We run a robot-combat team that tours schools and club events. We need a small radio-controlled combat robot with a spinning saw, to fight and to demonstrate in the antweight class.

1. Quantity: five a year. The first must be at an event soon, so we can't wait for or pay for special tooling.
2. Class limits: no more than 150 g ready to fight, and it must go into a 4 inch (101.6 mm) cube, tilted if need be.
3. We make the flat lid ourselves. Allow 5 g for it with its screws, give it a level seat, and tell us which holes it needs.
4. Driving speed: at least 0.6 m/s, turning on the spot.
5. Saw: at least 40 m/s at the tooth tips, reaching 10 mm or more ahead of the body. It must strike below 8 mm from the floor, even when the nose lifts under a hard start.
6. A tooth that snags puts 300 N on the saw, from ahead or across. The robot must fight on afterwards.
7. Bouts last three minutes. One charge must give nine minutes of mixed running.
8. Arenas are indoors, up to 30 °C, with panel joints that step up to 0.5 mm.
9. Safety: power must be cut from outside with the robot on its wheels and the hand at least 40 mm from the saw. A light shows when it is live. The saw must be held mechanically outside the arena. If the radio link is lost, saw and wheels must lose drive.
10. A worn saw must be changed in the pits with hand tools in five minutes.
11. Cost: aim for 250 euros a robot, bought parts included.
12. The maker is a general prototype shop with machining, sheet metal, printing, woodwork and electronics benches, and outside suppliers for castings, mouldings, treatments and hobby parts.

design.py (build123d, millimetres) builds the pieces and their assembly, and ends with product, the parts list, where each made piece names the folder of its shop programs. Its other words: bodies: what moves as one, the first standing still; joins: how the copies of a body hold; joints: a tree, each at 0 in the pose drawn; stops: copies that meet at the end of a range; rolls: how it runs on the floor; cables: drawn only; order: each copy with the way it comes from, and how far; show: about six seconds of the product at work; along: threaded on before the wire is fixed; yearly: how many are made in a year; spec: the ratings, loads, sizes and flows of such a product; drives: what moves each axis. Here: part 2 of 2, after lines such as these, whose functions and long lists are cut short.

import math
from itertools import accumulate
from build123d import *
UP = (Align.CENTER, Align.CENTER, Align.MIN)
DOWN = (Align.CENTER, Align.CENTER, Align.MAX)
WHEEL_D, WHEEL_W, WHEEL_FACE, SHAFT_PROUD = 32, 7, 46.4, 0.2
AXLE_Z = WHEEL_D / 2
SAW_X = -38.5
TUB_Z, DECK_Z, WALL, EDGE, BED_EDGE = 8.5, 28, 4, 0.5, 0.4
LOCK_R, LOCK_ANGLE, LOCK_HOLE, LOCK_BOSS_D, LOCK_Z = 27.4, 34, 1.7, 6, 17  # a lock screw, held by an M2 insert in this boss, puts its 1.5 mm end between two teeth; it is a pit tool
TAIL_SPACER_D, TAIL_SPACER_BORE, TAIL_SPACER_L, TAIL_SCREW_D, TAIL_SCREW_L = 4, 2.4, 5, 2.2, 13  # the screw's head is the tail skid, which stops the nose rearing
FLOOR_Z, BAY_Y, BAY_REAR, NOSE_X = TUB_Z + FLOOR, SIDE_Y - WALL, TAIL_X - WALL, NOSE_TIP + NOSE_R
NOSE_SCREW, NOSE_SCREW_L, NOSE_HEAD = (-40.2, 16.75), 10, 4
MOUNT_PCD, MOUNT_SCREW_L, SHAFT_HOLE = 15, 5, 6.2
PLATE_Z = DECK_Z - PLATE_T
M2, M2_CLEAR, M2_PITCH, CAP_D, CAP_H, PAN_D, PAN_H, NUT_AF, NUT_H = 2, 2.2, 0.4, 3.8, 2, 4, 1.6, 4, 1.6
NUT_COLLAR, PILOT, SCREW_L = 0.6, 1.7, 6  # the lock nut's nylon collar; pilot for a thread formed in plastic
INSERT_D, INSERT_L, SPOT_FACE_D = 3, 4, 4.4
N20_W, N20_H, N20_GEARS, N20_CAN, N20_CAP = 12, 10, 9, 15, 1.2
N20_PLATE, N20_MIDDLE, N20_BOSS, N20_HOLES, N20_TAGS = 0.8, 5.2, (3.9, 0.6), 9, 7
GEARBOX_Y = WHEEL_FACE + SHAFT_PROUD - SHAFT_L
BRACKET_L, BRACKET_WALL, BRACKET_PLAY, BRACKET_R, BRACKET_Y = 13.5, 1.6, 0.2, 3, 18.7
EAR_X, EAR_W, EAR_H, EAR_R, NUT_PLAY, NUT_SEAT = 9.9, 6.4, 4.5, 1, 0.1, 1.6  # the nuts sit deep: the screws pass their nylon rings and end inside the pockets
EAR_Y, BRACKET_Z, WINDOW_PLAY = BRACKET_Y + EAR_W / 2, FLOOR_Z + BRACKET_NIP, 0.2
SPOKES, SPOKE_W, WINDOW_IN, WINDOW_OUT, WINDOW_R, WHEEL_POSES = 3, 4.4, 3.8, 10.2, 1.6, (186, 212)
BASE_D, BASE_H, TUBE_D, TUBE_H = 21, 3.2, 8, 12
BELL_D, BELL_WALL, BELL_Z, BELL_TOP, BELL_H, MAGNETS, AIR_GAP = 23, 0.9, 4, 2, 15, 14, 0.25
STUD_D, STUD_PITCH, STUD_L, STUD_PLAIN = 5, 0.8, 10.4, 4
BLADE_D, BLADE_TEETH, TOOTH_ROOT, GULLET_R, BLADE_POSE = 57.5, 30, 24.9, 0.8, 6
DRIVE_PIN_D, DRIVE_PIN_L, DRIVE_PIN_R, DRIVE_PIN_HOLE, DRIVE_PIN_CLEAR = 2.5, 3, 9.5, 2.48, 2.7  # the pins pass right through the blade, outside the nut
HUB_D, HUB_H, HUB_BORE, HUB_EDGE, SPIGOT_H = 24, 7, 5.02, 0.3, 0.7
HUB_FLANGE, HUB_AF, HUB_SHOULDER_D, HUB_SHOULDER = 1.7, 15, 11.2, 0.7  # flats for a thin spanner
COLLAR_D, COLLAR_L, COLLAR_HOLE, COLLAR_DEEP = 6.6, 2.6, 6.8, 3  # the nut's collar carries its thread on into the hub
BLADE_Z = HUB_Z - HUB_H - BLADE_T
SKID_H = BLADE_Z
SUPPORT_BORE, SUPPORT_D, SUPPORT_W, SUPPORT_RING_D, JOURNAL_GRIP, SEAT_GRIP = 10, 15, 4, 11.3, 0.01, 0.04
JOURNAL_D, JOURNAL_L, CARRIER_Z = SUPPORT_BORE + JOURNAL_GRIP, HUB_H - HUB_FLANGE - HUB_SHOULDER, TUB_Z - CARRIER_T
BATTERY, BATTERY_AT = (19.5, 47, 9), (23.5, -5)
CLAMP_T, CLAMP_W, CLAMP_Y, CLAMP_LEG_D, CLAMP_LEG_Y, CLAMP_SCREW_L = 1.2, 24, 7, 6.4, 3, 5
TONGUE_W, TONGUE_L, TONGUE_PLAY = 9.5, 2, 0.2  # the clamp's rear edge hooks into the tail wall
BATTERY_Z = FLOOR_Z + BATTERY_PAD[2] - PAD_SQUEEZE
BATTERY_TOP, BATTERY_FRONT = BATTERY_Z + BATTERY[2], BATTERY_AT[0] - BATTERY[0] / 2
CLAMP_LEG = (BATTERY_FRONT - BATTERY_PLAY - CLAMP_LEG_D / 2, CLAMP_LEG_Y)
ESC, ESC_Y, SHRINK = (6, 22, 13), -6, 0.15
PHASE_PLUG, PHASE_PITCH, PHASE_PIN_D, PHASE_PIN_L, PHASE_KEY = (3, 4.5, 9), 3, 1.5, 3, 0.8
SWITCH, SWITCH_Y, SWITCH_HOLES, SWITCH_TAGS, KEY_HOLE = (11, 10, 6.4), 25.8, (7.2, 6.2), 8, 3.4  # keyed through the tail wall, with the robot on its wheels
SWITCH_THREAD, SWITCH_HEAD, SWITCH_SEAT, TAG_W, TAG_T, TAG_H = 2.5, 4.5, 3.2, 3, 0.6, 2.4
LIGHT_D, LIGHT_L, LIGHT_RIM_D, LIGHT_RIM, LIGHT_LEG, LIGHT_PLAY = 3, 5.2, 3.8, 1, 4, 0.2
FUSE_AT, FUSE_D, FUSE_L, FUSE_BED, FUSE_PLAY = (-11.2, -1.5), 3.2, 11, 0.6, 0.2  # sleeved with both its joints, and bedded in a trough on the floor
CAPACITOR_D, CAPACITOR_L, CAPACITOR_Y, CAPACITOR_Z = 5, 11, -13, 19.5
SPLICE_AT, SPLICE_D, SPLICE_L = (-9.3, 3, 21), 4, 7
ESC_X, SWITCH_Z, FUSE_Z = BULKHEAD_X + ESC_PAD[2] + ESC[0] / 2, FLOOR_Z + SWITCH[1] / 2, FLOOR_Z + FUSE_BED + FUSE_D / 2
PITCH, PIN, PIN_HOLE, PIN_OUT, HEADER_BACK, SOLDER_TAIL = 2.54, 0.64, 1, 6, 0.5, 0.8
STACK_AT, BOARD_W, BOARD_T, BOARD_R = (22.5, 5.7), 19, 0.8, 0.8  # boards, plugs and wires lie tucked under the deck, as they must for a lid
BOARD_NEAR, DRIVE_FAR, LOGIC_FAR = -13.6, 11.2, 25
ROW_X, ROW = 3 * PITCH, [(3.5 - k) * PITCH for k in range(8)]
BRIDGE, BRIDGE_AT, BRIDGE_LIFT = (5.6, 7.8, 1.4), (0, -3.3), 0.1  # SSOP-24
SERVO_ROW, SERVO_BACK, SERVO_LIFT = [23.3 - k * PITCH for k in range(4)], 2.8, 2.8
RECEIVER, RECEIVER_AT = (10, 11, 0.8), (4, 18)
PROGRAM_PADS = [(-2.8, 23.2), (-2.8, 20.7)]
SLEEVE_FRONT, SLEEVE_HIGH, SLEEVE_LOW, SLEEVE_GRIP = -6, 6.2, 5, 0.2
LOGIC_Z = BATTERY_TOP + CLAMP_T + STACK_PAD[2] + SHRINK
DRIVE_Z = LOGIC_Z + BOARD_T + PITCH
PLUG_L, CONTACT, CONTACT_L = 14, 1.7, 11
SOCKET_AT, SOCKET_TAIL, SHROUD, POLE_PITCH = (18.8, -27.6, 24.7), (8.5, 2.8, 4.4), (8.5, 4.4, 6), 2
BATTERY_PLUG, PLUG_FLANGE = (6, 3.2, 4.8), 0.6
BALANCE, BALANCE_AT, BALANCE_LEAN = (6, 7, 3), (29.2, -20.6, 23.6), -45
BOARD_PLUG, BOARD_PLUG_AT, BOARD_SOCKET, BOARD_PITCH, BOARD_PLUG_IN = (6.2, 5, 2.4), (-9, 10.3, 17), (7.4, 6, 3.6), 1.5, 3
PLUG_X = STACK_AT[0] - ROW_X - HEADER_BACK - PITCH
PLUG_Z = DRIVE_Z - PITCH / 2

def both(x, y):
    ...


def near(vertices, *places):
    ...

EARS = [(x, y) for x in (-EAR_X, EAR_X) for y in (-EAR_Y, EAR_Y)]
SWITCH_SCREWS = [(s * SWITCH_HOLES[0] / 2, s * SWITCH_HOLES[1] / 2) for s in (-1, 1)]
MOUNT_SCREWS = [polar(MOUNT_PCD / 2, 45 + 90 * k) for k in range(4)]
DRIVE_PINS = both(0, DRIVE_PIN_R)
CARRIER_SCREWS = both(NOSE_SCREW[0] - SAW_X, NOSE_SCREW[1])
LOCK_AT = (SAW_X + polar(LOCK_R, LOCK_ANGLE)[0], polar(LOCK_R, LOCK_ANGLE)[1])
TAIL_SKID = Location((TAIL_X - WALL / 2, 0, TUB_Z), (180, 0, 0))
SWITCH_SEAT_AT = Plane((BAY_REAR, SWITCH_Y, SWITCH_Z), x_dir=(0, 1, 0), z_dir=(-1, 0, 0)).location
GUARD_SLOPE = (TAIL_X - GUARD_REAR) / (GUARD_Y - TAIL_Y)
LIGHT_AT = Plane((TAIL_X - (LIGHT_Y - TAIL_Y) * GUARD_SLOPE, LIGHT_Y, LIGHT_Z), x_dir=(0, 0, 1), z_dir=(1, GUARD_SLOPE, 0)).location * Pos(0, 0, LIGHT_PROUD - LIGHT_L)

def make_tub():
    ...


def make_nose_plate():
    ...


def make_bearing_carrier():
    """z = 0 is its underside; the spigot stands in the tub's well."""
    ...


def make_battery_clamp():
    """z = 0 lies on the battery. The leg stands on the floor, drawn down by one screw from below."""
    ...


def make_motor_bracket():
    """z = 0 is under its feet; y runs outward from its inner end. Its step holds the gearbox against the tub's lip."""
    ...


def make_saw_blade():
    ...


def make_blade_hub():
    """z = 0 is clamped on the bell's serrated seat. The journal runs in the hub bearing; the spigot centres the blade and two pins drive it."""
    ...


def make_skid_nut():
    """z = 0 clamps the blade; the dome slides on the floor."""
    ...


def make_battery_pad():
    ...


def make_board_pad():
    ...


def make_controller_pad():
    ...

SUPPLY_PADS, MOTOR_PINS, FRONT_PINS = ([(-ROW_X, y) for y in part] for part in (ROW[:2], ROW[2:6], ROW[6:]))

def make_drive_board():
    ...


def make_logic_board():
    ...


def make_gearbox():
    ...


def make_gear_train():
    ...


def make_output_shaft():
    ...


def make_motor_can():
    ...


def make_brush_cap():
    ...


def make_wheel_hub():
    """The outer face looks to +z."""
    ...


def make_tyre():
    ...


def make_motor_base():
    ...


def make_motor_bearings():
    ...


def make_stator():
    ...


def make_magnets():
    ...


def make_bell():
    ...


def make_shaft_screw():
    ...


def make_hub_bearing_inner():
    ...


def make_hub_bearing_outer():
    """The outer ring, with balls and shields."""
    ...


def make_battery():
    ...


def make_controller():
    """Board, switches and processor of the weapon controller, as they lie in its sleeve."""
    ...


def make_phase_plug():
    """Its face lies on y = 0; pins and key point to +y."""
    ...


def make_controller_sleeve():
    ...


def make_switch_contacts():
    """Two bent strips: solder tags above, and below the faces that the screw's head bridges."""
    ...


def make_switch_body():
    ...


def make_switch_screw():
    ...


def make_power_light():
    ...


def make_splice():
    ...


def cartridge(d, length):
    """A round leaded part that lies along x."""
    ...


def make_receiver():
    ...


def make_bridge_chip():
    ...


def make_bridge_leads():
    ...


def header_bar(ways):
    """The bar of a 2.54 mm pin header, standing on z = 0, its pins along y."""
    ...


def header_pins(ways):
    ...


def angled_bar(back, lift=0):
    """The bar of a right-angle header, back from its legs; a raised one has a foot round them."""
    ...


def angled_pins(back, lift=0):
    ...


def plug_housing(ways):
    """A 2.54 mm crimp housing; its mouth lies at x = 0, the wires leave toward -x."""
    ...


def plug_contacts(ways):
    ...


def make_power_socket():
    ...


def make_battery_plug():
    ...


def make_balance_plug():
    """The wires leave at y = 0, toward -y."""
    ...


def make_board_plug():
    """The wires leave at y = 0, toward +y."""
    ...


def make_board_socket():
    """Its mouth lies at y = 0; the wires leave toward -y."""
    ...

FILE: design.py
def make_board_sleeve():
    """Clear tube, shrunk round both boards; z = 0 is the logic board's underside."""
    drive_top = DRIVE_Z + BOARD_T - LOGIC_Z
    left, right = BOARD_NEAR + SLEEVE_GRIP, LOGIC_FAR - SLEEVE_GRIP
    inside = [(left, 0), (right, 0), (right, SLEEVE_LOW - 1), (right - 1, SLEEVE_LOW), (ROW[0], SLEEVE_HIGH), (ROW[-1], SLEEVE_HIGH), (left, drive_top + 0.2)]
    with BuildPart() as sleeve:
        with BuildSketch(Plane.YZ.offset(SLEEVE_FRONT)):
            Polygon(*inside, align=None)
            offset(amount=SHRINK)
            Polygon(*inside, align=None, mode=Mode.SUBTRACT)
        extrude(amount=BOARD_W / 2 - SLEEVE_FRONT)
    return sleeve.part


# ---- Bought: screws and nuts

def m2_shank(length):
    with BuildPart() as shank:
        Cylinder(M2 / 2, length, align=DOWN)
        chamfer(shank.edges().group_by(Axis.Z)[0], 0.24)
    return shank.part


def cross_recess(top):
    with BuildPart() as recess:
        with Locations((0, 0, top)):
            Cone(0.4, 1.3, 1.1, align=DOWN)
        with BuildSketch():
            Rectangle(3, 0.55)
            Rectangle(0.55, 3)
        extrude(amount=3, both=True, mode=Mode.INTERSECT)
    return recess.part


def cap_screw(length):
    shank = m2_shank(length)
    with BuildPart() as screw:
        Cylinder(CAP_D / 2, CAP_H, align=UP)
        chamfer(screw.edges().group_by(Axis.Z)[-1], 0.2)
        with BuildSketch(Plane.XY.offset(CAP_H)):
            RegularPolygon(0.75, 6, major_radius=False)
        extrude(amount=-1.1, mode=Mode.SUBTRACT)
        add(shank)
    return screw.part


def pan_screw(length):
    shank, recess = m2_shank(length), cross_recess(PAN_H)
    with BuildPart() as screw:
        Cylinder(PAN_D / 2, PAN_H, align=UP)
        fillet(screw.edges().group_by(Axis.Z)[-1], 0.8)
        add(recess, mode=Mode.SUBTRACT)
        add(shank)
    return screw.part


def make_nose_screw():
    recess = cross_recess(0)
    with BuildPart() as screw:
        with BuildSketch(Plane.XZ):
            Polygon((0, 0), (0, -NOSE_SCREW_L), (0.1, -NOSE_SCREW_L), (1, 2.4 - NOSE_SCREW_L), (1, -1), (NOSE_HEAD / 2, 0), align=None)
        revolve(axis=Axis.Z)
        add(recess, mode=Mode.SUBTRACT)
    return screw.part


def make_tail_screw():
    r, recess = TAIL_SCREW_D / 2, cross_recess(1.83)
    with BuildPart() as screw:
        with BuildSketch(Plane.XZ) as section:
            Polygon((0, 1.83), (0, -TAIL_SCREW_L), (0.2, -TAIL_SCREW_L), (r, 1.76 - TAIL_SCREW_L), (r, 0), (2.1, 0), (2.1, 1.83), align=None)
            fillet(near(section.vertices(), (2.1, 1.83)), 0.9)
        revolve(axis=Axis.Z)
        add(recess, mode=Mode.SUBTRACT)
    return screw.part


def tube(d, bore, length):
    """A spacer or a threaded insert, from z = 0 down."""
    with BuildPart() as part:
        Cylinder(d / 2, length, align=DOWN)
        Hole(bore / 2)
    return part.part


def make_drive_pin():
    with BuildPart() as pin:
        Cylinder(DRIVE_PIN_D / 2, DRIVE_PIN_L, align=UP)
        chamfer(pin.edges().filter_by(GeomType.CIRCLE), 0.2)
    return pin.part


def make_nut():
    with BuildPart() as nut:
        with BuildSketch():
            RegularPolygon(NUT_AF / 2, 6, major_radius=False, rotation=30)
        extrude(amount=NUT_H)
        with Locations((0, 0, NUT_H)):
            Cone(1.9, 1.6, NUT_COLLAR, align=UP)
        Hole(M2 / 2)
    return nut.part


# ---- Places
FLIP = Rot(180, 0, 0)
SIDES = [Rot(0, 0, 0), Rot(0, 0, 180)]  # left, right
GEARMOTORS = [side * Location((0, -GEARBOX_Y, AXLE_Z), (90, 0, 0)) for side in SIDES]
SHAFTS = [place * Rot(0, 0, pose) for place, pose in zip(GEARMOTORS, WHEEL_POSES)]
WHEELS = [place * Pos(0, 0, WHEEL_FACE - WHEEL_W / 2 - GEARBOX_Y) for place in SHAFTS]
MOTOR = Pos(SAW_X, 0, PLATE_Z) * FLIP
ROTOR = Pos(SAW_X, 0, 0) * Rot(0, 0, -BLADE_POSE)
BELL = ROTOR * Pos(0, 0, PLATE_Z) * FLIP
LOGIC, DRIVE = Pos(*STACK_AT, LOGIC_Z), Pos(*STACK_AT, DRIVE_Z)
ON_LOGIC = LOGIC * Pos(0, 0, BOARD_T)
CHIP = DRIVE * Pos(*BRIDGE_AT, BOARD_T)
REAR_HEADER, FRONT_HEADER = ON_LOGIC * Pos(ROW_X, 0), ON_LOGIC * Pos(-ROW_X, (ROW[6] + ROW[7]) / 2)
MOTOR_HEADER, SERVO_HEADER = DRIVE * Pos(-ROW_X, 0) * FLIP, ON_LOGIC * Pos(-ROW_X, sum(SERVO_ROW) / 4)
MOTOR_PLUGS = [Pos(PLUG_X, STACK_AT[1] + s * PITCH, PLUG_Z) for s in (-1, 1)]
SERVO_PLUG = ON_LOGIC * Pos(-ROW_X - SERVO_BACK - PITCH, SERVO_ROW[1], SERVO_LIFT + PITCH / 2)
CONTROLLER = Pos(ESC_X, ESC_Y, FLOOR_Z + ESC[2] / 2)
HUB = BELL * Pos(0, 0, BELL_H)
SUPPORT = HUB * Pos(0, 0, JOURNAL_L - SUPPORT_W)
PHASE_SOCKET = CONTROLLER * Pos(0, -ESC[1] / 2, 0)
FUSE = Location((*FUSE_AT, FUSE_Z), (0, 0, 90))
BOARD_MOUTH = Pos(*BOARD_PLUG_AT) * Pos(0, BOARD_PLUG_IN - BOARD_PLUG[1], 0)
BALANCE_PLUG = Location(BALANCE_AT, (0, BALANCE_LEAN, 0))

if __name__ == "__main__":
    bracket, wheel_hub, tyre = make_motor_bracket(), make_wheel_hub(), make_tyre()
    gearbox, gear_train, can, brush_cap, shaft = make_gearbox(), make_gear_train(), make_motor_can(), make_brush_cap(), make_output_shaft()
    motor_screw, floor_screw, nose_screw, nut, drive_pin = cap_screw(MOUNT_SCREW_L), pan_screw(SCREW_L), make_nose_screw(), make_nut(), make_drive_pin()
    motor_plug, motor_contacts = plug_housing(2), plug_contacts(2)
    assembly = Compound(children=[
        Location() * make_tub(),  # Tub-1
        Pos(*LOCK_AT, LOCK_Z) * tube(INSERT_D, M2, INSERT_L),  # Lock insert-1
        Pos(0, 0, PLATE_Z) * make_nose_plate(),  # Nose plate-1
        *[Location((x, y, DECK_Z), (0, 0, 30)) * nose_screw for x, y in both(*NOSE_SCREW)],  # Nose screw
        *[place * gearbox for place in GEARMOTORS],  # Gearbox
        *[place * gear_train for place in GEARMOTORS],  # Gear train
        *[place * can for place in GEARMOTORS],  # Motor can
        *[place * brush_cap for place in GEARMOTORS],  # Brush cap
        *[place * shaft for place in SHAFTS],  # Output shaft
        *[side * Location((0, -BRACKET_Y, BRACKET_Z), (0, 0, 180)) * bracket for side in SIDES],  # Motor bracket
        *[Pos(x, y, TUB_Z) * FLIP * floor_screw for x, y in EARS],  # Bracket screw
        *[Pos(x, y, BRACKET_Z + NUT_SEAT) * nut for x, y in EARS],  # Bracket nut
        *[place * wheel_hub for place in WHEELS],  # Wheel hub
        *[place * tyre for place in WHEELS],  # Tyre
        TAIL_SKID * Pos(0, 0, TAIL_SPACER_L) * tube(TAIL_SPACER_D, TAIL_SPACER_BORE, TAIL_SPACER_L),  # Tail spacer-1
        TAIL_SKID * Pos(0, 0, TAIL_SPACER_L) * make_tail_screw(),  # Tail screw-1
        MOTOR * make_motor_base(),  # Weapon motor base-1
        MOTOR * make_motor_bearings(),  # Weapon motor bearings-1
        MOTOR * make_stator(),  # Weapon motor stator-1
        BELL * make_bell(),  # Weapon motor bell-1
        BELL * make_magnets(),  # Weapon motor magnets-1
        BELL * make_shaft_screw(),  # Weapon motor retainer-1
        *[Pos(SAW_X + x, y, DECK_Z) * motor_screw for x, y in MOUNT_SCREWS],  # Motor screw
        Pos(SAW_X, 0, CARRIER_Z) * make_bearing_carrier(),  # Bearing carrier-1
        *[Pos(SAW_X + x, y, CARRIER_Z) * FLIP * nose_screw for x, y in CARRIER_SCREWS],  # Carrier screw
        SUPPORT * make_hub_bearing_outer(),  # Hub bearing outer ring-1
        SUPPORT * make_hub_bearing_inner(),  # Hub bearing inner ring-1
        HUB * make_blade_hub(),  # Blade hub-1
        *[HUB * Pos(x, y, HUB_H - HUB_FLANGE) * drive_pin for x, y in DRIVE_PINS],  # Drive pin
        ROTOR * Pos(0, 0, BLADE_Z) * make_saw_blade(),  # Saw blade-1
        ROTOR * Pos(0, 0, BLADE_Z) * FLIP * make_skid_nut(),  # Skid nut-1
        Pos(*BATTERY_AT, FLOOR_Z) * make_battery_pad(),  # Battery pad-1
        Pos(*BATTERY_AT, BATTERY_Z) * make_battery(),  # Battery-1
        Pos(0, 0, BATTERY_TOP) * make_battery_clamp(),  # Battery clamp-1
        Pos(*CLAMP_LEG, FLOOR_Z) * FLIP * tube(INSERT_D, M2, INSERT_L),  # Clamp insert-1
        Pos(*CLAMP_LEG, TUB_Z) * FLIP * pan_screw(CLAMP_SCREW_L),  # Clamp screw-1
        Pos(*SOCKET_AT) * make_power_socket(),  # Power socket-1
        Pos(*SOCKET_AT) * Pos(SHROUD[0], 0, 0) * make_battery_plug(),  # Battery plug-1
        BALANCE_PLUG * make_balance_plug(),  # Balance plug-1
        SWITCH_SEAT_AT * make_switch_body(),  # Power switch body-1
        SWITCH_SEAT_AT * make_switch_contacts(),  # Power switch fixed contacts-1
        SWITCH_SEAT_AT * make_switch_screw(),  # Power switch contact-1
        *[SWITCH_SEAT_AT * Pos(x, y, PAN_H - WALL) * FLIP * floor_screw for x, y in SWITCH_SCREWS],  # Switch screw
        LIGHT_AT * make_power_light(),  # Power light-1
        FUSE * cartridge(FUSE_D, FUSE_L),  # Fuse-1
        Pos(*SPLICE_AT) * make_splice(),  # Splice-1
        CONTROLLER * Location((-ESC[0] / 2, 0, 0), (0, -90, 0)) * make_controller_pad(),  # Controller pad-1
        CONTROLLER * make_controller(),  # Weapon controller-1
        CONTROLLER * make_controller_sleeve(),  # Weapon controller sleeve-1
        Location((ESC_X + (ESC[0] + CAPACITOR_D) / 2, CAPACITOR_Y, CAPACITOR_Z), (0, 0, 90)) * cartridge(CAPACITOR_D, CAPACITOR_L),  # Weapon controller capacitor-1
        PHASE_SOCKET * make_phase_plug(),  # Phase plug-1
        Pos(*BOARD_PLUG_AT) * make_board_plug(),  # Board plug-1
        BOARD_MOUTH * make_board_socket(),  # Board socket-1
        Pos(STACK_AT[0] + (SLEEVE_FRONT + BOARD_W / 2) / 2, CLAMP_Y, BATTERY_TOP + CLAMP_T) * make_board_pad(),  # Board pad-1
        LOGIC * make_logic_board(),  # Logic board-1
        DRIVE * make_drive_board(),  # Drive board-1
        CHIP * make_bridge_chip(),  # Bridge chip-1
        CHIP * make_bridge_leads(),  # Bridge chip leads-1
        LOGIC * make_board_sleeve(),  # Board sleeve-1
        ON_LOGIC * make_receiver(),  # Receiver-1
        REAR_HEADER * header_bar(8),  # Signal header bar-1
        REAR_HEADER * header_pins(8),  # Signal header pins-1
        FRONT_HEADER * header_bar(2),  # Ground header bar-1
        FRONT_HEADER * header_pins(2),  # Ground header pins-1
        MOTOR_HEADER * angled_bar(HEADER_BACK),  # Angled header bar-1
        MOTOR_HEADER * angled_pins(HEADER_BACK),  # Angled header pins-1
        SERVO_HEADER * angled_bar(SERVO_BACK, SERVO_LIFT),  # Raised header bar-1
        SERVO_HEADER * angled_pins(SERVO_BACK, SERVO_LIFT),  # Raised header pins-1
        *[place * motor_plug for place in MOTOR_PLUGS],  # Motor plug
        *[place * motor_contacts for place in MOTOR_PLUGS],  # Motor plug contacts
        SERVO_PLUG * plug_housing(3),  # Servo plug-1
        SERVO_PLUG * plug_contacts(3),  # Servo plug contacts-1
    ])


def lead(d, finish, start, *points):
    """A wire of diameter d, bent smoothly. start and the last point are terminals: (place, the way the wire leaves it)."""
    *points, end = points
    places = [Vector(p) for p in (start[0], *points, end[0])]
    run = [0, *accumulate((b - a).length for a, b in zip(places, places[1:]))]
    path = Edge.make_spline(places, [Vector(start[1]), -Vector(end[1])], parameters=run, scale=False)
    steps = math.ceil(path.length / (2 * d))
    return {"d": d, "finish": finish, "through": [["chassis", [round(v, 2) for v in path @ (k / steps)], [round(v, 3) for v in path % (k / steps)]] for k in range(steps + 1)]}


def terminal(place, at, way):
    """A point and a direction of a piece, where that piece stands."""
    point = (place * Pos(*at)).position
    return point, (place * Pos(*at) * Pos(*way)).position - point


def threads(d, pitch, places, start, end, male=False, **more):
    return [{"male": male, "d": d, "pitch": pitch, "from": [x, y, start], "to": [x, y, end], **more} for x, y in places]


def bought(name, material, finish, grams, **more):
    return {"bought": name, "material": material, "finish": finish, "grams": grams, **more}


def copies(name, count):
    return [f"{name}-{k + 1}" for k in range(count)]


def put(names, way=None, travel=30):
    return {"put": names, "from": way, "travel": travel} if way else {"put": names}


GEARMOTOR = "micro metal gear motor N20, 6 V, 50:1, 420 rpm, 0.7 A stall"
OUTRUNNER = "brushless outrunner motor 1806, 2300 KV, 7.4 V 8 A, M5 left-hand stud on a serrated seat"
ESC_NAME = "brushless speed controller 7.4 V 12 A with current sensor, limit set to 6 A, low-voltage cut-off, brakes at closed throttle and on lost pulses, cuts out on a stall, 5 V 1 A logic output"
BRIDGE_NAME = "dual bridge chip TB6612FNG, SSOP-24, 15 V 1.2 A"
SWITCH_NAME = "screw power switch 12 V 20 A, 2 mm hex key"
WHEEL_NAME = "push-on wheel 32 x 7 for a 3 mm D shaft, silicone tyre"
SUPPORT_NAME = "ball bearing 6700 ZZ, 10 x 15 x 4, light oil, 435 N static"
ABOVE, BELOW, FRONT, REAR = [0, 0, 1], [0, 0, -1], [-1, 0, 0], [1, 0, 0]
GREY = "#7f8fa0 plastic"
SIDE_NAMES = [(1, "left", -1), (2, "right", 1)]
LEFT, RIGHT = [0, -1, 0], [0, 1, 0]
RED, BLACK, WHITE, COAX = "#d8342a plastic", "black rubber", "white plastic", "grey plastic"

# Terminals; plus comes first, except on the programming lead
POLES = (POLE_PITCH / 2, -POLE_PITCH / 2)
PACK = Pos(BATTERY_AT[0], BATTERY_AT[1] - BATTERY[1] / 2, BATTERY_Z)
PACK_MAIN = [terminal(PACK, at, [0.9, -0.44, 0]) for at in ((-7, 0, 5.5), (-4, 0, 3))]
PACK_TAPS = [terminal(PACK, (x, 0, 7.5), [0.5, -0.5, 0.7]) for x in (1, -0.5, -2)]
BALANCE_POLES = [terminal(BALANCE_PLUG, (k * POLE_PITCH, 0, 0), LEFT) for k in (1, 0, -1)]
PLUG_POLES = [terminal(Pos(*SOCKET_AT), (SHROUD[0] + PLUG_FLANGE, 0, z), [0.9, -0.15, -0.41]) for z in POLES]
SOCKET_POLES = [terminal(Pos(*SOCKET_AT), (-SOCKET_TAIL[0], 0, z), FRONT) for z in POLES]
SWITCH_IN = terminal(SWITCH_SEAT_AT, (-SWITCH_TAGS / 2, 0, SWITCH[2] + TAG_H), ABOVE)
SWITCH_OUT = [terminal(SWITCH_SEAT_AT, (SWITCH_TAGS / 2, y, SWITCH[2] + TAG_H), ABOVE) for y in (1.4, 0, -1.2)]
FUSE_IN, FUSE_OUT = (terminal(FUSE, (s * FUSE_L / 2, 0, 0), [s, 0, 0]) for s in (-1, 1))
SPLICE_IN = [terminal(Pos(*SPLICE_AT), (x, -SPLICE_L / 2, 0), LEFT) for x in (-0.7, 0.8)]
SPLICE_OUT = [terminal(Pos(*SPLICE_AT), (x, SPLICE_L / 2, 0), RIGHT) for x in (-0.6, 0.8)]
ESC_SUPPLY = [terminal(CONTROLLER, (-1.8, ESC[1] / 2, z), RIGHT) for z in (1.2, 4.2)]
ESC_SERVO = [terminal(CONTROLLER, (1, ESC[1] / 2, z), RIGHT) for z in (5.2, 3.7, 2.3)]
PHASE_POLES = [terminal(PHASE_SOCKET, (0, -PHASE_PLUG[1], k * PHASE_PITCH), LEFT) for k in (-1, 0, 1)]
MOTOR_PHASES = [terminal(MOTOR, (math.sqrt((BASE_D / 2) ** 2 - y**2), y, BASE_H / 2), REAR) for y in (-1.7, 0, 1.7)]
BOARD_SUPPLY = [terminal(DRIVE, (*pad, z), FRONT) for pad, z in zip(SUPPLY_PADS, (BOARD_T + 0.7, -0.6))]
BOARD_POLES = [terminal(Pos(*BOARD_PLUG_AT), (k * BOARD_PITCH, 0, 0), RIGHT) for k in (1.5, 0.5, -0.5, -1.5)]
BOARD_FEED = [terminal(BOARD_MOUTH, (k * BOARD_PITCH, -BOARD_SOCKET[1], 0), LEFT) for k in (1.5, 0.5)]
SERVO_POLES = [terminal(SERVO_PLUG, (-1 - CONTACT_L, k * PITCH, 0), FRONT) for k in (1, 0, -1)]
LEFT_POLES, RIGHT_POLES = ([terminal(plug, (-1 - CONTACT_L, s * PITCH / 2, 0), FRONT) for s in (-1, 1)] for plug in MOTOR_PLUGS)
LEFT_TAGS, RIGHT_TAGS = ([terminal(motor, (s * N20_TAGS / 2, 0, -N20_GEARS - N20_CAN - 2), [0, 0.6, -0.8]) for s in (1, -1)] for motor in GEARMOTORS)
PROGRAM_OUT = [terminal(ON_LOGIC, (*pad, 0), [0.6, 0, 0.8]) for pad in PROGRAM_PADS]
LIGHT_LEGS = [terminal(LIGHT_AT, (x, 0, -LIGHT_LEG), BELOW) for x in (-1.25, 1.25)]
AERIAL_FEEDS = [terminal(ON_LOGIC * Pos(*RECEIVER_AT), (RECEIVER[0] / 2 - 1, RECEIVER[1] / 2 - 0.5, RECEIVER[2]), [0.3, -0.6, 0.7]), terminal(ON_LOGIC * Pos(*RECEIVER_AT), (-RECEIVER[0] / 2, -4.5, RECEIVER[2]), FRONT)]
AERIAL_TIPS = [((31.2, 17.5, 25.6), [0, 1, 0]), ((-7, -26.3, 23.3), [0.87, -0.5, 0])]

WIRES = [
    (1.4, RED, PLUG_POLES[0], (31.2, -28.2, 23.5), (31.5, -29.6, 17.1), (23.8, -29.4, 14.4), PACK_MAIN[0]),  # battery plus
    (1.4, BLACK, PLUG_POLES[1], (29.8, -28.4, 22.5), (31.2, -30.3, 19.3), (29.6, -31.4, 15.7), (24.8, -30.9, 13.3), PACK_MAIN[1]),  # battery minus
    (0.7, RED, BALANCE_POLES[0], (29.9, -25.4, 23.4), (27.9, -28.6, 20.9), PACK_TAPS[0]),  # balance lead
    (0.7, WHITE, BALANCE_POLES[1], (28.8, -26.3, 21.9), (25.7, -28.9, 20.2), PACK_TAPS[1]),
    (0.7, BLACK, BALANCE_POLES[2], (27.5, -25.6, 21.4), (24.6, -28.8, 20.4), PACK_TAPS[2]),
    (1.5, RED, SOCKET_POLES[0], (2.8, -25.3, 26.9), (-5.3, -21.7, 26.5), (-9.3, -13.7, 25), (-8.7, -6, 21), (-4.1, -2.4, 15.9), (-0.4, -5.7, 12), (-2.1, -11, 10.6), (-8.3, -11.9, 11.3), FUSE_IN),  # plus, through the fuse to the switch
    (1.4, RED, FUSE_OUT, (-7, 10, 11.2), (0.4, 11.3, 10.9), (7, 13.1, 12), (11.8, 17.5, 14.7), (17.3, 21, 15.7), SWITCH_IN),
    (1.5, BLACK, SOCKET_POLES[1], (5.1, -26.5, 24.9), (-3, -24.8, 25.5), (-11.1, -14.3, 24.5), SPLICE_IN[0]),  # minus to the splice
    (1.4, RED, SWITCH_OUT[0], (16.8, 26.2, 14.3), (11.4, 19.1, 15.6), (6.3, 12.1, 15), (-1.3, 10.3, 14.1), (-8.9, 11.7, 14.7), (-16.3, 11, 16.4), ESC_SUPPLY[0]),  # weapon controller's supply
    (1.4, BLACK, SPLICE_OUT[0], (-11, 11.1, 20.9), (-15, 13.1, 20.5), (-19.3, 10.6, 20.2), ESC_SUPPLY[1]),
    (1, RED, SWITCH_OUT[1], (16.3, 26.8, 15.6), (10.5, 18.8, 16.8), (7.7, 8.9, 17), (4.6, 0.1, 17.7), (-2.6, -2.6, 18), BOARD_FEED[0]),  # drive board's supply, through the white plug
    (1, BLACK, SPLICE_IN[1], (-8.1, -5.2, 22), (-6.8, -10.6, 21.4), (-6.4, -11.7, 15.3), (-7.8, -5, 13.5), BOARD_FEED[1]),
    (1.3, RED, BOARD_SUPPLY[0], (5.8, 15.4, 25.2), (0, 14.4, 23.1), (-3.1, 15.4, 22.1), (-5.8, 14.9, 19.5), BOARD_POLES[0]),
    (1.2, BLACK, BOARD_SUPPLY[1], (5.5, 14, 26), (-3, 16.9, 24.6), (-7.2, 15.2, 18.8), BOARD_POLES[1]),
    (0.8, RED, SWITCH_OUT[2], (20.9, 28, 16.4), (16.6, 25.4, 17.2), (13.6, 27.4, 17.1), (14.8, 31.4, 16.3), (19.9, 32, 15.8), LIGHT_LEGS[0]),  # power light
    (0.8, BLACK, SPLICE_OUT[1], (-4.6, 11.6, 21.4), (2.4, 13.2, 21.6), (8.8, 16.6, 19.6), (14.1, 22.3, 18.3), (19.2, 28.7, 18.1), LIGHT_LEGS[1]),
    (1.4, BLACK, MOTOR_PHASES[0], (-20.3, 2.1, 25.1), (-14.5, -1, 26.5), (-12, -7.9, 26.9), (-11.1, -15.9, 27), (-9.4, -24.4, 25.4), (-9.3, -31.1, 20.6), (-14.2, -30.2, 14.5), PHASE_POLES[0]),  # phases
    (1.4, BLACK, MOTOR_PHASES[1], (-21.1, 0.7, 24.8), (-16.2, -1.5, 26.8), (-13.7, -8.5, 27), (-12.6, -19.2, 27), (-11.6, -27, 26.5), (-11.8, -31.5, 22.1), (-14.8, -29.8, 16.6), PHASE_POLES[1]),
    (1.4, BLACK, MOTOR_PHASES[2], (-20.8, -1.6, 25), (-15.7, -4, 25.9), (-13.5, -12.4, 24.1), (-12.6, -20.1, 25.4), (-10.2, -27.3, 25), (-11.8, -30.2, 21.2), (-15.7, -28.5, 18.3), PHASE_POLES[2]),
    (1.4, RED, SERVO_POLES[0], (-7.9, 29.7, 26.9), (-18.5, 25.9, 26.7), (-18.6, 18, 25.1), (-17.7, 11.4, 23), ESC_SERVO[0]),  # servo lead: 5 V, ground, throttle
    (1.3, BLACK, SERVO_POLES[1], (-8.5, 27.5, 26.6), (-17.6, 25.5, 24.7), (-19.6, 18.4, 23.3), (-18.3, 11.8, 21.7), ESC_SERVO[1]),
    (1.1, WHITE, SERVO_POLES[2], (-6.9, 24.6, 26.7), (-16.4, 23.8, 23.8), (-19.4, 17.5, 20.3), (-18.3, 11.1, 18.8), ESC_SERVO[2]),
    (1.2, RED, LEFT_POLES[0], (-6.7, -1.6, 22.8), (-6.3, -5.3, 19.9), (0.5, -5.5, 16.5), (6.9, -7.6, 19.9), (7.4, -14.9, 22.5), (3.3, -20.9, 23.7), (-4.2, -20.5, 25.4), (-7.2, -11.5, 27.3), (-1.8, -5.1, 24.5), (2.4, -6.8, 19.6), LEFT_TAGS[0]),  # left motor
    (1.1, BLACK, LEFT_POLES[1], (-6.5, 1.8, 22.5), (-6.9, -0.6, 21.8), (-1.5, -4.8, 18.7), (5.8, -9.1, 18.3), (4.8, -16.3, 21.1), (-5.1, -16.2, 24.1), (-6.6, -7.5, 25.3), (-4.3, -5.8, 20.4), LEFT_TAGS[1]),
    (1.2, RED, RIGHT_POLES[0], (-4, 8.1, 24.2), (-9.4, 13.5, 24.3), (-9.3, 22.7, 24.6), (-3.4, 25, 23.7), (3, 20.9, 24.4), (7.2, 14.4, 22), (5.4, 7.5, 21.2), (-0.6, 6.1, 19.5), RIGHT_TAGS[0]),  # right motor
    (1.1, BLACK, RIGHT_POLES[1], (-4.5, 10.5, 24.9), (-10.2, 15.1, 27.2), (-8.4, 23.5, 26.2), (-1.1, 23, 23.3), (7.2, 20.6, 24.3), (11.8, 16.5, 24.5), (11.8, 11.7, 21.9), (6.3, 8, 20.1), RIGHT_TAGS[1]),
    (1, WHITE, PROGRAM_OUT[0], (25.7, 27.6, 25.4), (29.3, 21.8, 26.3), (24.1, 15.9, 26.8), (13.3, 16.5, 27.1), (2.7, 19.2, 26.5), (-2.1, 16.5, 23.9), (-4.8, 15.8, 22.4), BOARD_POLES[2]),  # programming lead: data, 5 V
    (1, RED, PROGRAM_OUT[1], (24.4, 26, 25.4), (27.3, 22.1, 26.3), (23.7, 16.8, 26.3), (15.7, 16.2, 26.1), (7.6, 18, 25.7), (-0.6, 17.8, 23.5), (-8.3, 17.5, 20.8), (-10.7, 13.7, 17.9), BOARD_POLES[3]),
    (0.8, WHITE, AERIAL_FEEDS[0], (31.5, 24.8, 25.9), AERIAL_TIPS[0]),  # aerials
    (1, COAX, AERIAL_FEEDS[1], (14.1, 16.7, 23.1), (9.4, 11.4, 20.8), (6.6, 3.9, 18.6), (7.4, -5, 18.5), (10.3, -13.5, 19.2), (11.9, -22.5, 20.4), (7.9, -29.9, 22.6), (-0.3, -29.6, 23.7), AERIAL_TIPS[1]),
]

product = {
    "name": "Antweight combat robot with a horizontal saw",
    "yearly": 5,
    "pieces": {
        "Tub": {"folder": "tub", "material": "ABS", "finish": GREY},
        "Nose plate": {"folder": "nose_plate", "material": "ABS", "finish": GREY},
        "Motor bracket": {"folder": "motor_bracket", "material": "ABS", "finish": "white plastic"},
        "Bearing carrier": {"folder": "bearing_carrier", "material": "ABS", "finish": "black plastic"},
        "Battery clamp": {"folder": "battery_clamp", "material": "ABS", "finish": "black plastic"},
        "Saw blade": {"folder": "saw_blade", "material": "spring steel", "finish": "blackened steel"},
        "Blade hub": {"folder": "blade_hub", "material": "aluminium 7075-T6", "finish": "aluminium"},
        "Skid nut": {"folder": "skid_nut", "material": "stainless steel 303", "finish": "stainless steel", "threads": threads(STUD_D, STUD_PITCH, [(0, 0)], -COLLAR_L, SKID_H, left=True)},

        "Battery pad": {"folder": "battery_pad", "material": "foam", "finish": "black foam"},
        "Board pad": {"folder": "board_pad", "material": "foam", "finish": "black foam"},
        "Controller pad": {"folder": "controller_pad", "material": "foam", "finish": "black foam"},
        "Drive board": {"folder": "drive_board", "material": "FR4", "finish": "#b8282c plastic"},
        "Logic board": {"folder": "logic_board", "material": "FR4", "finish": "#1c2540 plastic"},
        "Wheel hub": bought(WHEEL_NAME, "ABS", "black plastic", 1.9),
        "Tyre": bought(WHEEL_NAME, "silicone", "black rubber", 1.9),
        "Hub bearing inner ring": bought(SUPPORT_NAME, "bearing steel", "steel", 0.65),
        "Hub bearing outer ring": bought(SUPPORT_NAME, "bearing steel", "steel", 1.25),
        "Gearbox": bought(GEARMOTOR, "brass", "brass", 2.4),
        "Gear train": bought(GEARMOTOR, "steel", "steel", 0.6),
        "Motor can": bought(GEARMOTOR, "steel", "zinc steel", 5.2),
        "Brush cap": bought(GEARMOTOR, "nylon with brass tags", "black plastic", 0.3),
        "Output shaft": bought(GEARMOTOR, "steel", "steel", 1),
        "Weapon motor base": bought(OUTRUNNER, "aluminium", "black anodised", 2.2, threads=threads(M2, M2_PITCH, MOUNT_SCREWS, 0, BASE_H)),
        "Weapon motor bearings": bought(OUTRUNNER, "bearing steel", "steel", 0.6),
        "Weapon motor stator": bought(OUTRUNNER, "copper on silicon steel", "copper", 6.6),
        "Weapon motor bell": bought(OUTRUNNER, "aluminium and steel", "black anodised", 5.4, threads=threads(STUD_D, STUD_PITCH, [(0, 0)], BELL_H + STUD_PLAIN, BELL_H + STUD_L, male=True, left=True)),
        "Weapon motor magnets": bought(OUTRUNNER, "neodymium", "nickel", 2),
        "Weapon motor retainer": bought(OUTRUNNER, "steel", "chrome", 0.2),
        "Battery": bought("lithium polymer pack 2S, 7.4 V 300 mAh 45C, with balance lead", "foil pouch, lithium polymer", "black plastic", 16.5),
        "Battery plug": bought("battery plug, 2 poles, 2 mm pitch, 9 A", "nylon with brass contacts", "white plastic", 0.25),
        "Power socket": bought("in-line battery socket, 2 poles, 2 mm pitch, 9 A", "nylon with brass contacts", "white plastic", 0.4),
        "Balance plug": bought("balance plug, 3 poles, 2 mm pitch", "nylon with brass contacts", "white plastic", 0.2),
        "Power switch body": bought(SWITCH_NAME, "nylon", "black plastic", 0.8, threads=threads(M2, M2_PITCH, SWITCH_SCREWS, 0, SWITCH[2])),
        "Power switch fixed contacts": bought(SWITCH_NAME, "copper", "copper", 0.28),
        "Power switch contact": bought(SWITCH_NAME, "brass", "brass", 0.35),
        "Phase plug": bought("motor plug, 3 poles, 3 mm pitch, 12 A, keyed", "nylon with brass contacts", "black plastic", 0.4),
        "Board plug": bought("crimp plug, 4 poles, 1.5 mm pitch, 2.5 A, keyed", "nylon with brass contacts", "white plastic", 0.15),
        "Board socket": bought("in-line socket, 4 poles, 1.5 mm pitch, 2.5 A, keyed", "nylon with brass contacts", "white plastic", 0.2),
        "Power light": bought("3 mm LED lamp with built-in resistor, 5 to 9 V 10 mA", "epoxy", "#e03a2a plastic", 0.1),
        "Fuse": bought("axial fuse 10 A 125 V, sleeved", "ceramic with tinned copper leads", "black plastic", 0.25),
        "Splice": bought("solder splice in heat-shrink sleeve, 4 wires", "solder in polyolefin", "#1f6b5c plastic", 0.3),
        "Weapon controller": bought(ESC_NAME, "FR4", "#17493c paint", 3.3),
        "Weapon controller sleeve": bought(ESC_NAME, "polyolefin", "#d8b820 plastic", 0.2),
        "Weapon controller capacitor": bought(ESC_NAME, "aluminium", "#17493c plastic", 0.4),
        "Bridge chip": bought(BRIDGE_NAME, "epoxy", "black plastic", 0.12),
        "Bridge chip leads": bought(BRIDGE_NAME, "copper", "tin", 0.013),
        "Receiver": bought("radio receiver module 2.4 GHz, 5 V 50 mA, S.BUS output and one pulse output, failsafe set to no pulses", "FR4", "#1c2030 paint", 0.5),
        "Board sleeve": bought("heat-shrink tube, clear, 30 mm", "PVC", "clear", 0.3, flexible=True),
        "Signal header bar": bought("board-to-board strip, 8 pins at 2.54 mm, cropped", "PBT", "black plastic", 0.16),
        "Signal header pins": bought("board-to-board strip, 8 pins at 2.54 mm, cropped", "brass", "tin", 0.15),
        "Ground header bar": bought("board-to-board strip, 2 pins at 2.54 mm, cropped", "PBT", "black plastic", 0.04),
        "Ground header pins": bought("board-to-board strip, 2 pins at 2.54 mm, cropped", "brass", "tin", 0.04),
        "Angled header bar": bought("short right-angle connector, 4 pins at 2.54 mm, 3 A", "PBT", "black plastic", 0.08),
        "Angled header pins": bought("short right-angle connector, 4 pins at 2.54 mm, 3 A", "brass", "tin", 0.16),
        "Raised header bar": bought("raised right-angle connector, 4 pins at 2.54 mm, 3 A", "PBT", "black plastic", 0.25),
        "Raised header pins": bought("raised right-angle connector, 4 pins at 2.54 mm, 3 A", "brass", "tin", 0.23),
        "Motor plug": bought("crimp plug 1x2, 2.54 mm pitch, 3 A", "PBT", "black plastic", 0.12),
        "Motor plug contacts": bought("crimp plug 1x2, 2.54 mm pitch, 3 A", "phosphor bronze", "tin", 0.14),
        "Servo plug": bought("crimp plug 1x3, 2.54 mm pitch, 3 A", "PBT", "black plastic", 0.18),
        "Servo plug contacts": bought("crimp plug 1x3, 2.54 mm pitch, 3 A", "phosphor bronze", "tin", 0.21),
        "Nose screw": {"bought": f"WOOD 2x{NOSE_SCREW_L}", "finish": "zinc steel"},  # a countersunk screw for plastics
        "Motor screw": {"bought": f"ISO4762 M2x{MOUNT_SCREW_L}", "finish": "blackened steel"},
        "Carrier screw": {"bought": f"WOOD 2x{NOSE_SCREW_L}", "finish": "zinc steel"},
        "Tail screw": {"bought": f"TAPPING {TAIL_SCREW_D}x{TAIL_SCREW_L}", "finish": "zinc steel"},
        "Tail spacer": bought(f"round spacer {TAIL_SPACER_D} x {TAIL_SPACER_L}, bore {TAIL_SPACER_BORE}, nylon", "nylon", "black plastic", 0.05),
        "Clamp insert": {"bought": f"INSERT M2x{INSERT_L}", "finish": "brass"},
        "Lock insert": {"bought": f"INSERT M2x{INSERT_L}", "finish": "brass"},
        "Clamp screw": {"bought": f"ISO7045 M2x{CLAMP_SCREW_L}", "finish": "blackened steel"},
        "Drive pin": {"bought": f"ISO2338 {DRIVE_PIN_D}x{DRIVE_PIN_L}", "finish": "steel"},
        "Bracket screw": {"bought": f"ISO7045 M2x{SCREW_L}", "finish": "blackened steel"},
        "Bracket nut": {"bought": "ISO10511 M2", "finish": "blackened steel"},
        "Switch screw": {"bought": f"ISO7045 M2x{SCREW_L}", "finish": "blackened steel"},
    },
    "bodies": {
        "chassis": ["Tub-1"],
        **{f"{side} wheel": [f"Output shaft-{k}", f"Wheel hub-{k}", f"Tyre-{k}"] for k, side, _ in SIDE_NAMES},
        "saw": ["Weapon motor bell-1", "Weapon motor magnets-1", "Weapon motor retainer-1", "Blade hub-1", "Hub bearing inner ring-1", *copies("Drive pin", 2), "Saw blade-1", "Skid nut-1"],
        "switch contact": ["Power switch contact-1"],
    },
    "joins": [
        *[[f"Wheel hub-{k}", f"Output shaft-{k}", "press"] for k in (1, 2)],
        *[[f"Drive pin-{k}", "Blade hub-1", "press"] for k in (1, 2)],  # flush with the flange's back
        ["Hub bearing inner ring-1", "Blade hub-1", "press"],
        ["Hub bearing outer ring-1", "Bearing carrier-1", "press"],  # a shrink fit with no shoulder, bonded as well with epoxy that holds at 75 C: the carrier is warmed to 60 C, so that the ring finds its height without thrust on the motor's bearings
        *[[screw, "Weapon motor base-1", "glue"] for screw in copies("Motor screw", 4)],  # removable cyanoacrylate threadlocker, a grade made for use on plastics
        ["Clamp insert-1", "Battery clamp-1", "press"], ["Lock insert-1", "Tub-1", "press"],  # set with heat
        ["Battery pad-1", "Tub-1", "glue"],  # foam that sticks on its underside only; the battery lies loose on it, under the clamp
        ["Board pad-1", "Battery clamp-1", "glue"], ["Board sleeve-1", "Board pad-1", "glue"],  # permanent foam tape
        ["Controller pad-1", "Tub-1", "glue"], ["Weapon controller sleeve-1", "Controller pad-1", "glue"],  # permanent foam tape
        ["Power light-1", "Tub-1", "glue"], ["Fuse-1", "Tub-1", "glue"],
        ["Board sleeve-1", "Logic board-1", "clamp"],  # shrunk on with hot air
        *[[f"{name} header pins-1", f"{board} board-1", "solder"] for name in ("Signal", "Ground") for board in ("Logic", "Drive")],
        ["Angled header pins-1", "Drive board-1", "solder"], ["Raised header pins-1", "Logic board-1", "solder"],
        ["Receiver-1", "Logic board-1", "solder"], ["Bridge chip leads-1", "Drive board-1", "solder"],
        # The plugs hold by their sprung contacts and pull off by hand
        *[[f"Motor plug contacts-{k}", "Angled header pins-1", "press"] for k in (1, 2)],
        ["Servo plug contacts-1", "Raised header pins-1", "press"],
        ["Battery plug-1", "Power socket-1", "press"], ["Board plug-1", "Board socket-1", "press"], ["Phase plug-1", "Weapon controller-1", "press"],
    ],
    "joints": [
        *[{"name": f"{side} wheel", "type": "hinge", "on": "chassis", "moves": f"{side} wheel", "at": [0, s * GEARBOX_Y, AXLE_Z], "axis": [0, -1, 0]} for _, side, s in SIDE_NAMES],
        {"name": "saw", "type": "hinge", "on": "chassis", "moves": "saw", "at": [SAW_X, 0, PLATE_Z - TUBE_H / 2], "axis": [0, 0, 1]},
        {"name": "switch", "type": "screw", "on": "chassis", "moves": "switch contact", "at": [BAY_REAR - SWITCH[2] / 2, SWITCH_Y, SWITCH_Z], "axis": FRONT, "pitch": 0.45, "range": [-960, 0]},
    ],
    "stops": [{"joint": "switch", "at": 0, "between": ["Power switch contact-1", "Power switch fixed contacts-1"]}, {"joint": "switch", "at": -960, "between": ["Power switch contact-1", "Tub-1"]}],
    # Wheels: 50:1 gearing, rated at 6 V; the tyres slip at 0.007 N m. Saw: direct drive, 4.2 mN m an ampere, held to 6 A by its controller.
    "drives": [
        *[{"joint": f"{side} wheel", "by": [f"Gearbox-{k}", f"Output shaft-{k}"], "rated": 0.02, "peak": 0.092, "speed": 2520} for k, side, _ in SIDE_NAMES],
        {"joint": "saw", "by": ["Weapon motor stator-1", "Weapon motor bell-1"], "rated": 0.015, "peak": 0.025, "speed": 102000},
    ],
    "rolls": {"along": FRONT, "wheels": [["left wheel", "Tyre-1"], ["right wheel", "Tyre-2"]]},
    # Rails: battery 7.4 V, 13.5 A; the robot draws 7.8 A at most, through the 9 A plug, the 10 A fuse and the screw switch, which cuts all three drives.
    #   Power light: soldered to the switch's output and the minus splice, so that it burns whenever anything is live.
    #   Weapon motor: three phase leads and a plug to the 12 A controller, whose own current sensor holds it to 6 A; it cuts the drive on a stall, and when the pack falls to 6.6 V.
    #   Wheel motors: two leads and a plug each from the drive board's TB6612FNG, 0.9 A at stall against its 1.2 A; the board is fed through the white plug.
    #   5 V, 1 A from the weapon controller by the servo lead: receiver and the logic board's 3.3 V regulator.
    #   Lost signal: the throttle comes straight from the receiver, whose pulses end, and the controller brakes the saw. The processor drives only the wheels,
    #   and its watchdog puts the bridge on standby 0.25 s after the last good frame. It is programmed through the white plug's two spare poles.
    # The harness (power socket, fuse, switch, light, splice, weapon controller, board socket) is soldered on the bench and laid in; battery, motors and boards plug into it.
    # Sockets, balance plug and splice hang on their wires, and all wires are fitted with the parts that they join
    "cables": [lead(*wire) for wire in WIRES],
    "order": [
        put(["Tub-1"]),
        put(["Lock insert-1"], ABOVE),
        put(["Tail spacer-1"], BELOW, 10),
        put(["Tail screw-1"], BELOW, 15),
        *[{"put": [f"{name}-{k}" for name in ("Gearbox", "Gear train", "Motor can", "Brush cap", "Output shaft")], "path": [[0, -s * 15, 0], [0, 0, 30]]} for k, _, s in SIDE_NAMES],
        put(copies("Motor bracket", 2), ABOVE),
        put(copies("Bracket nut", 4), ABOVE),
        put(copies("Bracket screw", 4), BELOW, 10),
        *[put([f"Wheel hub-{k}", f"Tyre-{k}"], [0, s, 0], 15) for k, _, s in SIDE_NAMES],
        {"put": ["Power light-1"], "path": [[-10.5, -10.5 * GUARD_SLOPE, 0], [0, 0, 30]]},
        {"put": ["Power switch body-1", "Power switch fixed contacts-1", "Power switch contact-1"], "path": [[-6, 0, 0], [0, 0, 30]]},
        put(copies("Switch screw", 2), REAR, 10),
        put(["Fuse-1"], ABOVE),
        {"group": "weapon controller", "steps": [put(["Weapon controller-1", "Weapon controller sleeve-1", "Weapon controller capacitor-1"]), put(["Controller pad-1"], FRONT, 5)]},
        {"put": ["@weapon controller"], "path": [[1, 0, 0], [0, 0, 30]]},
        {"group": "board connector", "steps": [put(["Board socket-1"]), put(["Board plug-1"], RIGHT, 10)]},
        put(["@board connector"], ABOVE),
        put(["Splice-1"], ABOVE),
        put(["Battery pad-1"], ABOVE),
        put(["Battery-1"], ABOVE),
        put(["Balance plug-1"], ABOVE),
        {"group": "boards", "steps": [
            put(["Logic board-1"]),
            put(["Receiver-1"], ABOVE, 10),
            put(["Signal header bar-1", "Signal header pins-1"], ABOVE, 10),
            put(["Ground header bar-1", "Ground header pins-1"], ABOVE, 10),
            put(["Raised header bar-1", "Raised header pins-1"], ABOVE, 10),
            {"group": "drive board", "steps": [put(["Drive board-1"]), put(["Bridge chip-1", "Bridge chip leads-1"], ABOVE, 10), put(["Angled header bar-1", "Angled header pins-1"], BELOW, 10)]},
            put(["@drive board"], ABOVE, 10),
            put(["Board sleeve-1"], REAR, 20),
            put(["Board pad-1"], BELOW, 10),
            {"group": "clamp", "steps": [put(["Battery clamp-1"]), put(["Clamp insert-1"], BELOW, 10)]},
            put(["@clamp"], BELOW, 10),
            *[put([f"Motor plug-{k}", f"Motor plug contacts-{k}"], FRONT, 10) for k in (1, 2)],
            put(["Servo plug-1", "Servo plug contacts-1"], FRONT, 10)]},
        {"put": ["@boards"], "path": [[-TONGUE_L - EDGE, 0, 0], [0, 0, 30]]},
        put(["Clamp screw-1"], BELOW, 10),
        {"group": "nose", "steps": [
            put([f"Weapon motor {name}-1" for name in ("base", "bearings", "stator", "bell", "magnets", "retainer")]),
            put(["Nose plate-1"], ABOVE, 10),
            put(copies("Motor screw", 4), ABOVE, 10)]},
        put(["@nose"], ABOVE, 35),
        put(copies("Nose screw", 2), ABOVE, 12),
        {"put": ["Phase plug-1"], "path": [[0, -5, 0], [0, 0, 30]]},
        put(["Bearing carrier-1"], BELOW, 15),
        put(copies("Carrier screw", 2), BELOW, 12),
        {"group": "hub", "steps": [put(["Blade hub-1"]), put(copies("Drive pin", 2), ABOVE, 10), put(["Hub bearing inner ring-1", "Hub bearing outer ring-1"], ABOVE, 10)]},
        put(["@hub"], BELOW, 15),  # with a film of epoxy on the ring, into the warm carrier; the motor screws get their last turn before it cools, and are then locked one at a time
        put(["Saw blade-1"], BELOW, 10),
        put(["Skid nut-1"], BELOW, 10),
        {"group": "power connector", "steps": [put(["Power socket-1"]), put(["Battery plug-1"], REAR, 10)]},
        put(["@power connector"], ABOVE),
    ],
    "show": [
        {"light": True, "move": {"saw": 720}, "seconds": 1.2},
        {"move": {"saw": 3600, "roll": 120}, "seconds": 1.8},
        {"move": {"saw": 5400, "roll": 40}, "seconds": 1.2},
        {"move": {"saw": 7200, "roll": 160}, "seconds": 1},
        {"move": {"saw": 8640, "roll": 0}, "seconds": 1.5},
    ],
    # The power is the whole robot's mean over a bout; the saw motor draws about 1 A at speed and loses about 4 W.
    # The loads are those of a tooth that snags and stops the saw in about a millisecond, along and across the robot; plain cutting takes 45 N.
    "spec": {"grams": 148, "volts": 7.4, "watts": 12, "run_hours": 0.15,
             "loads": [{"on": "Saw blade-1", "newtons": 300, "way": way, "at": [SAW_X - TOOTH_ROOT, 0, BLADE_Z]} for way in (REAR, RIGHT)]},
}
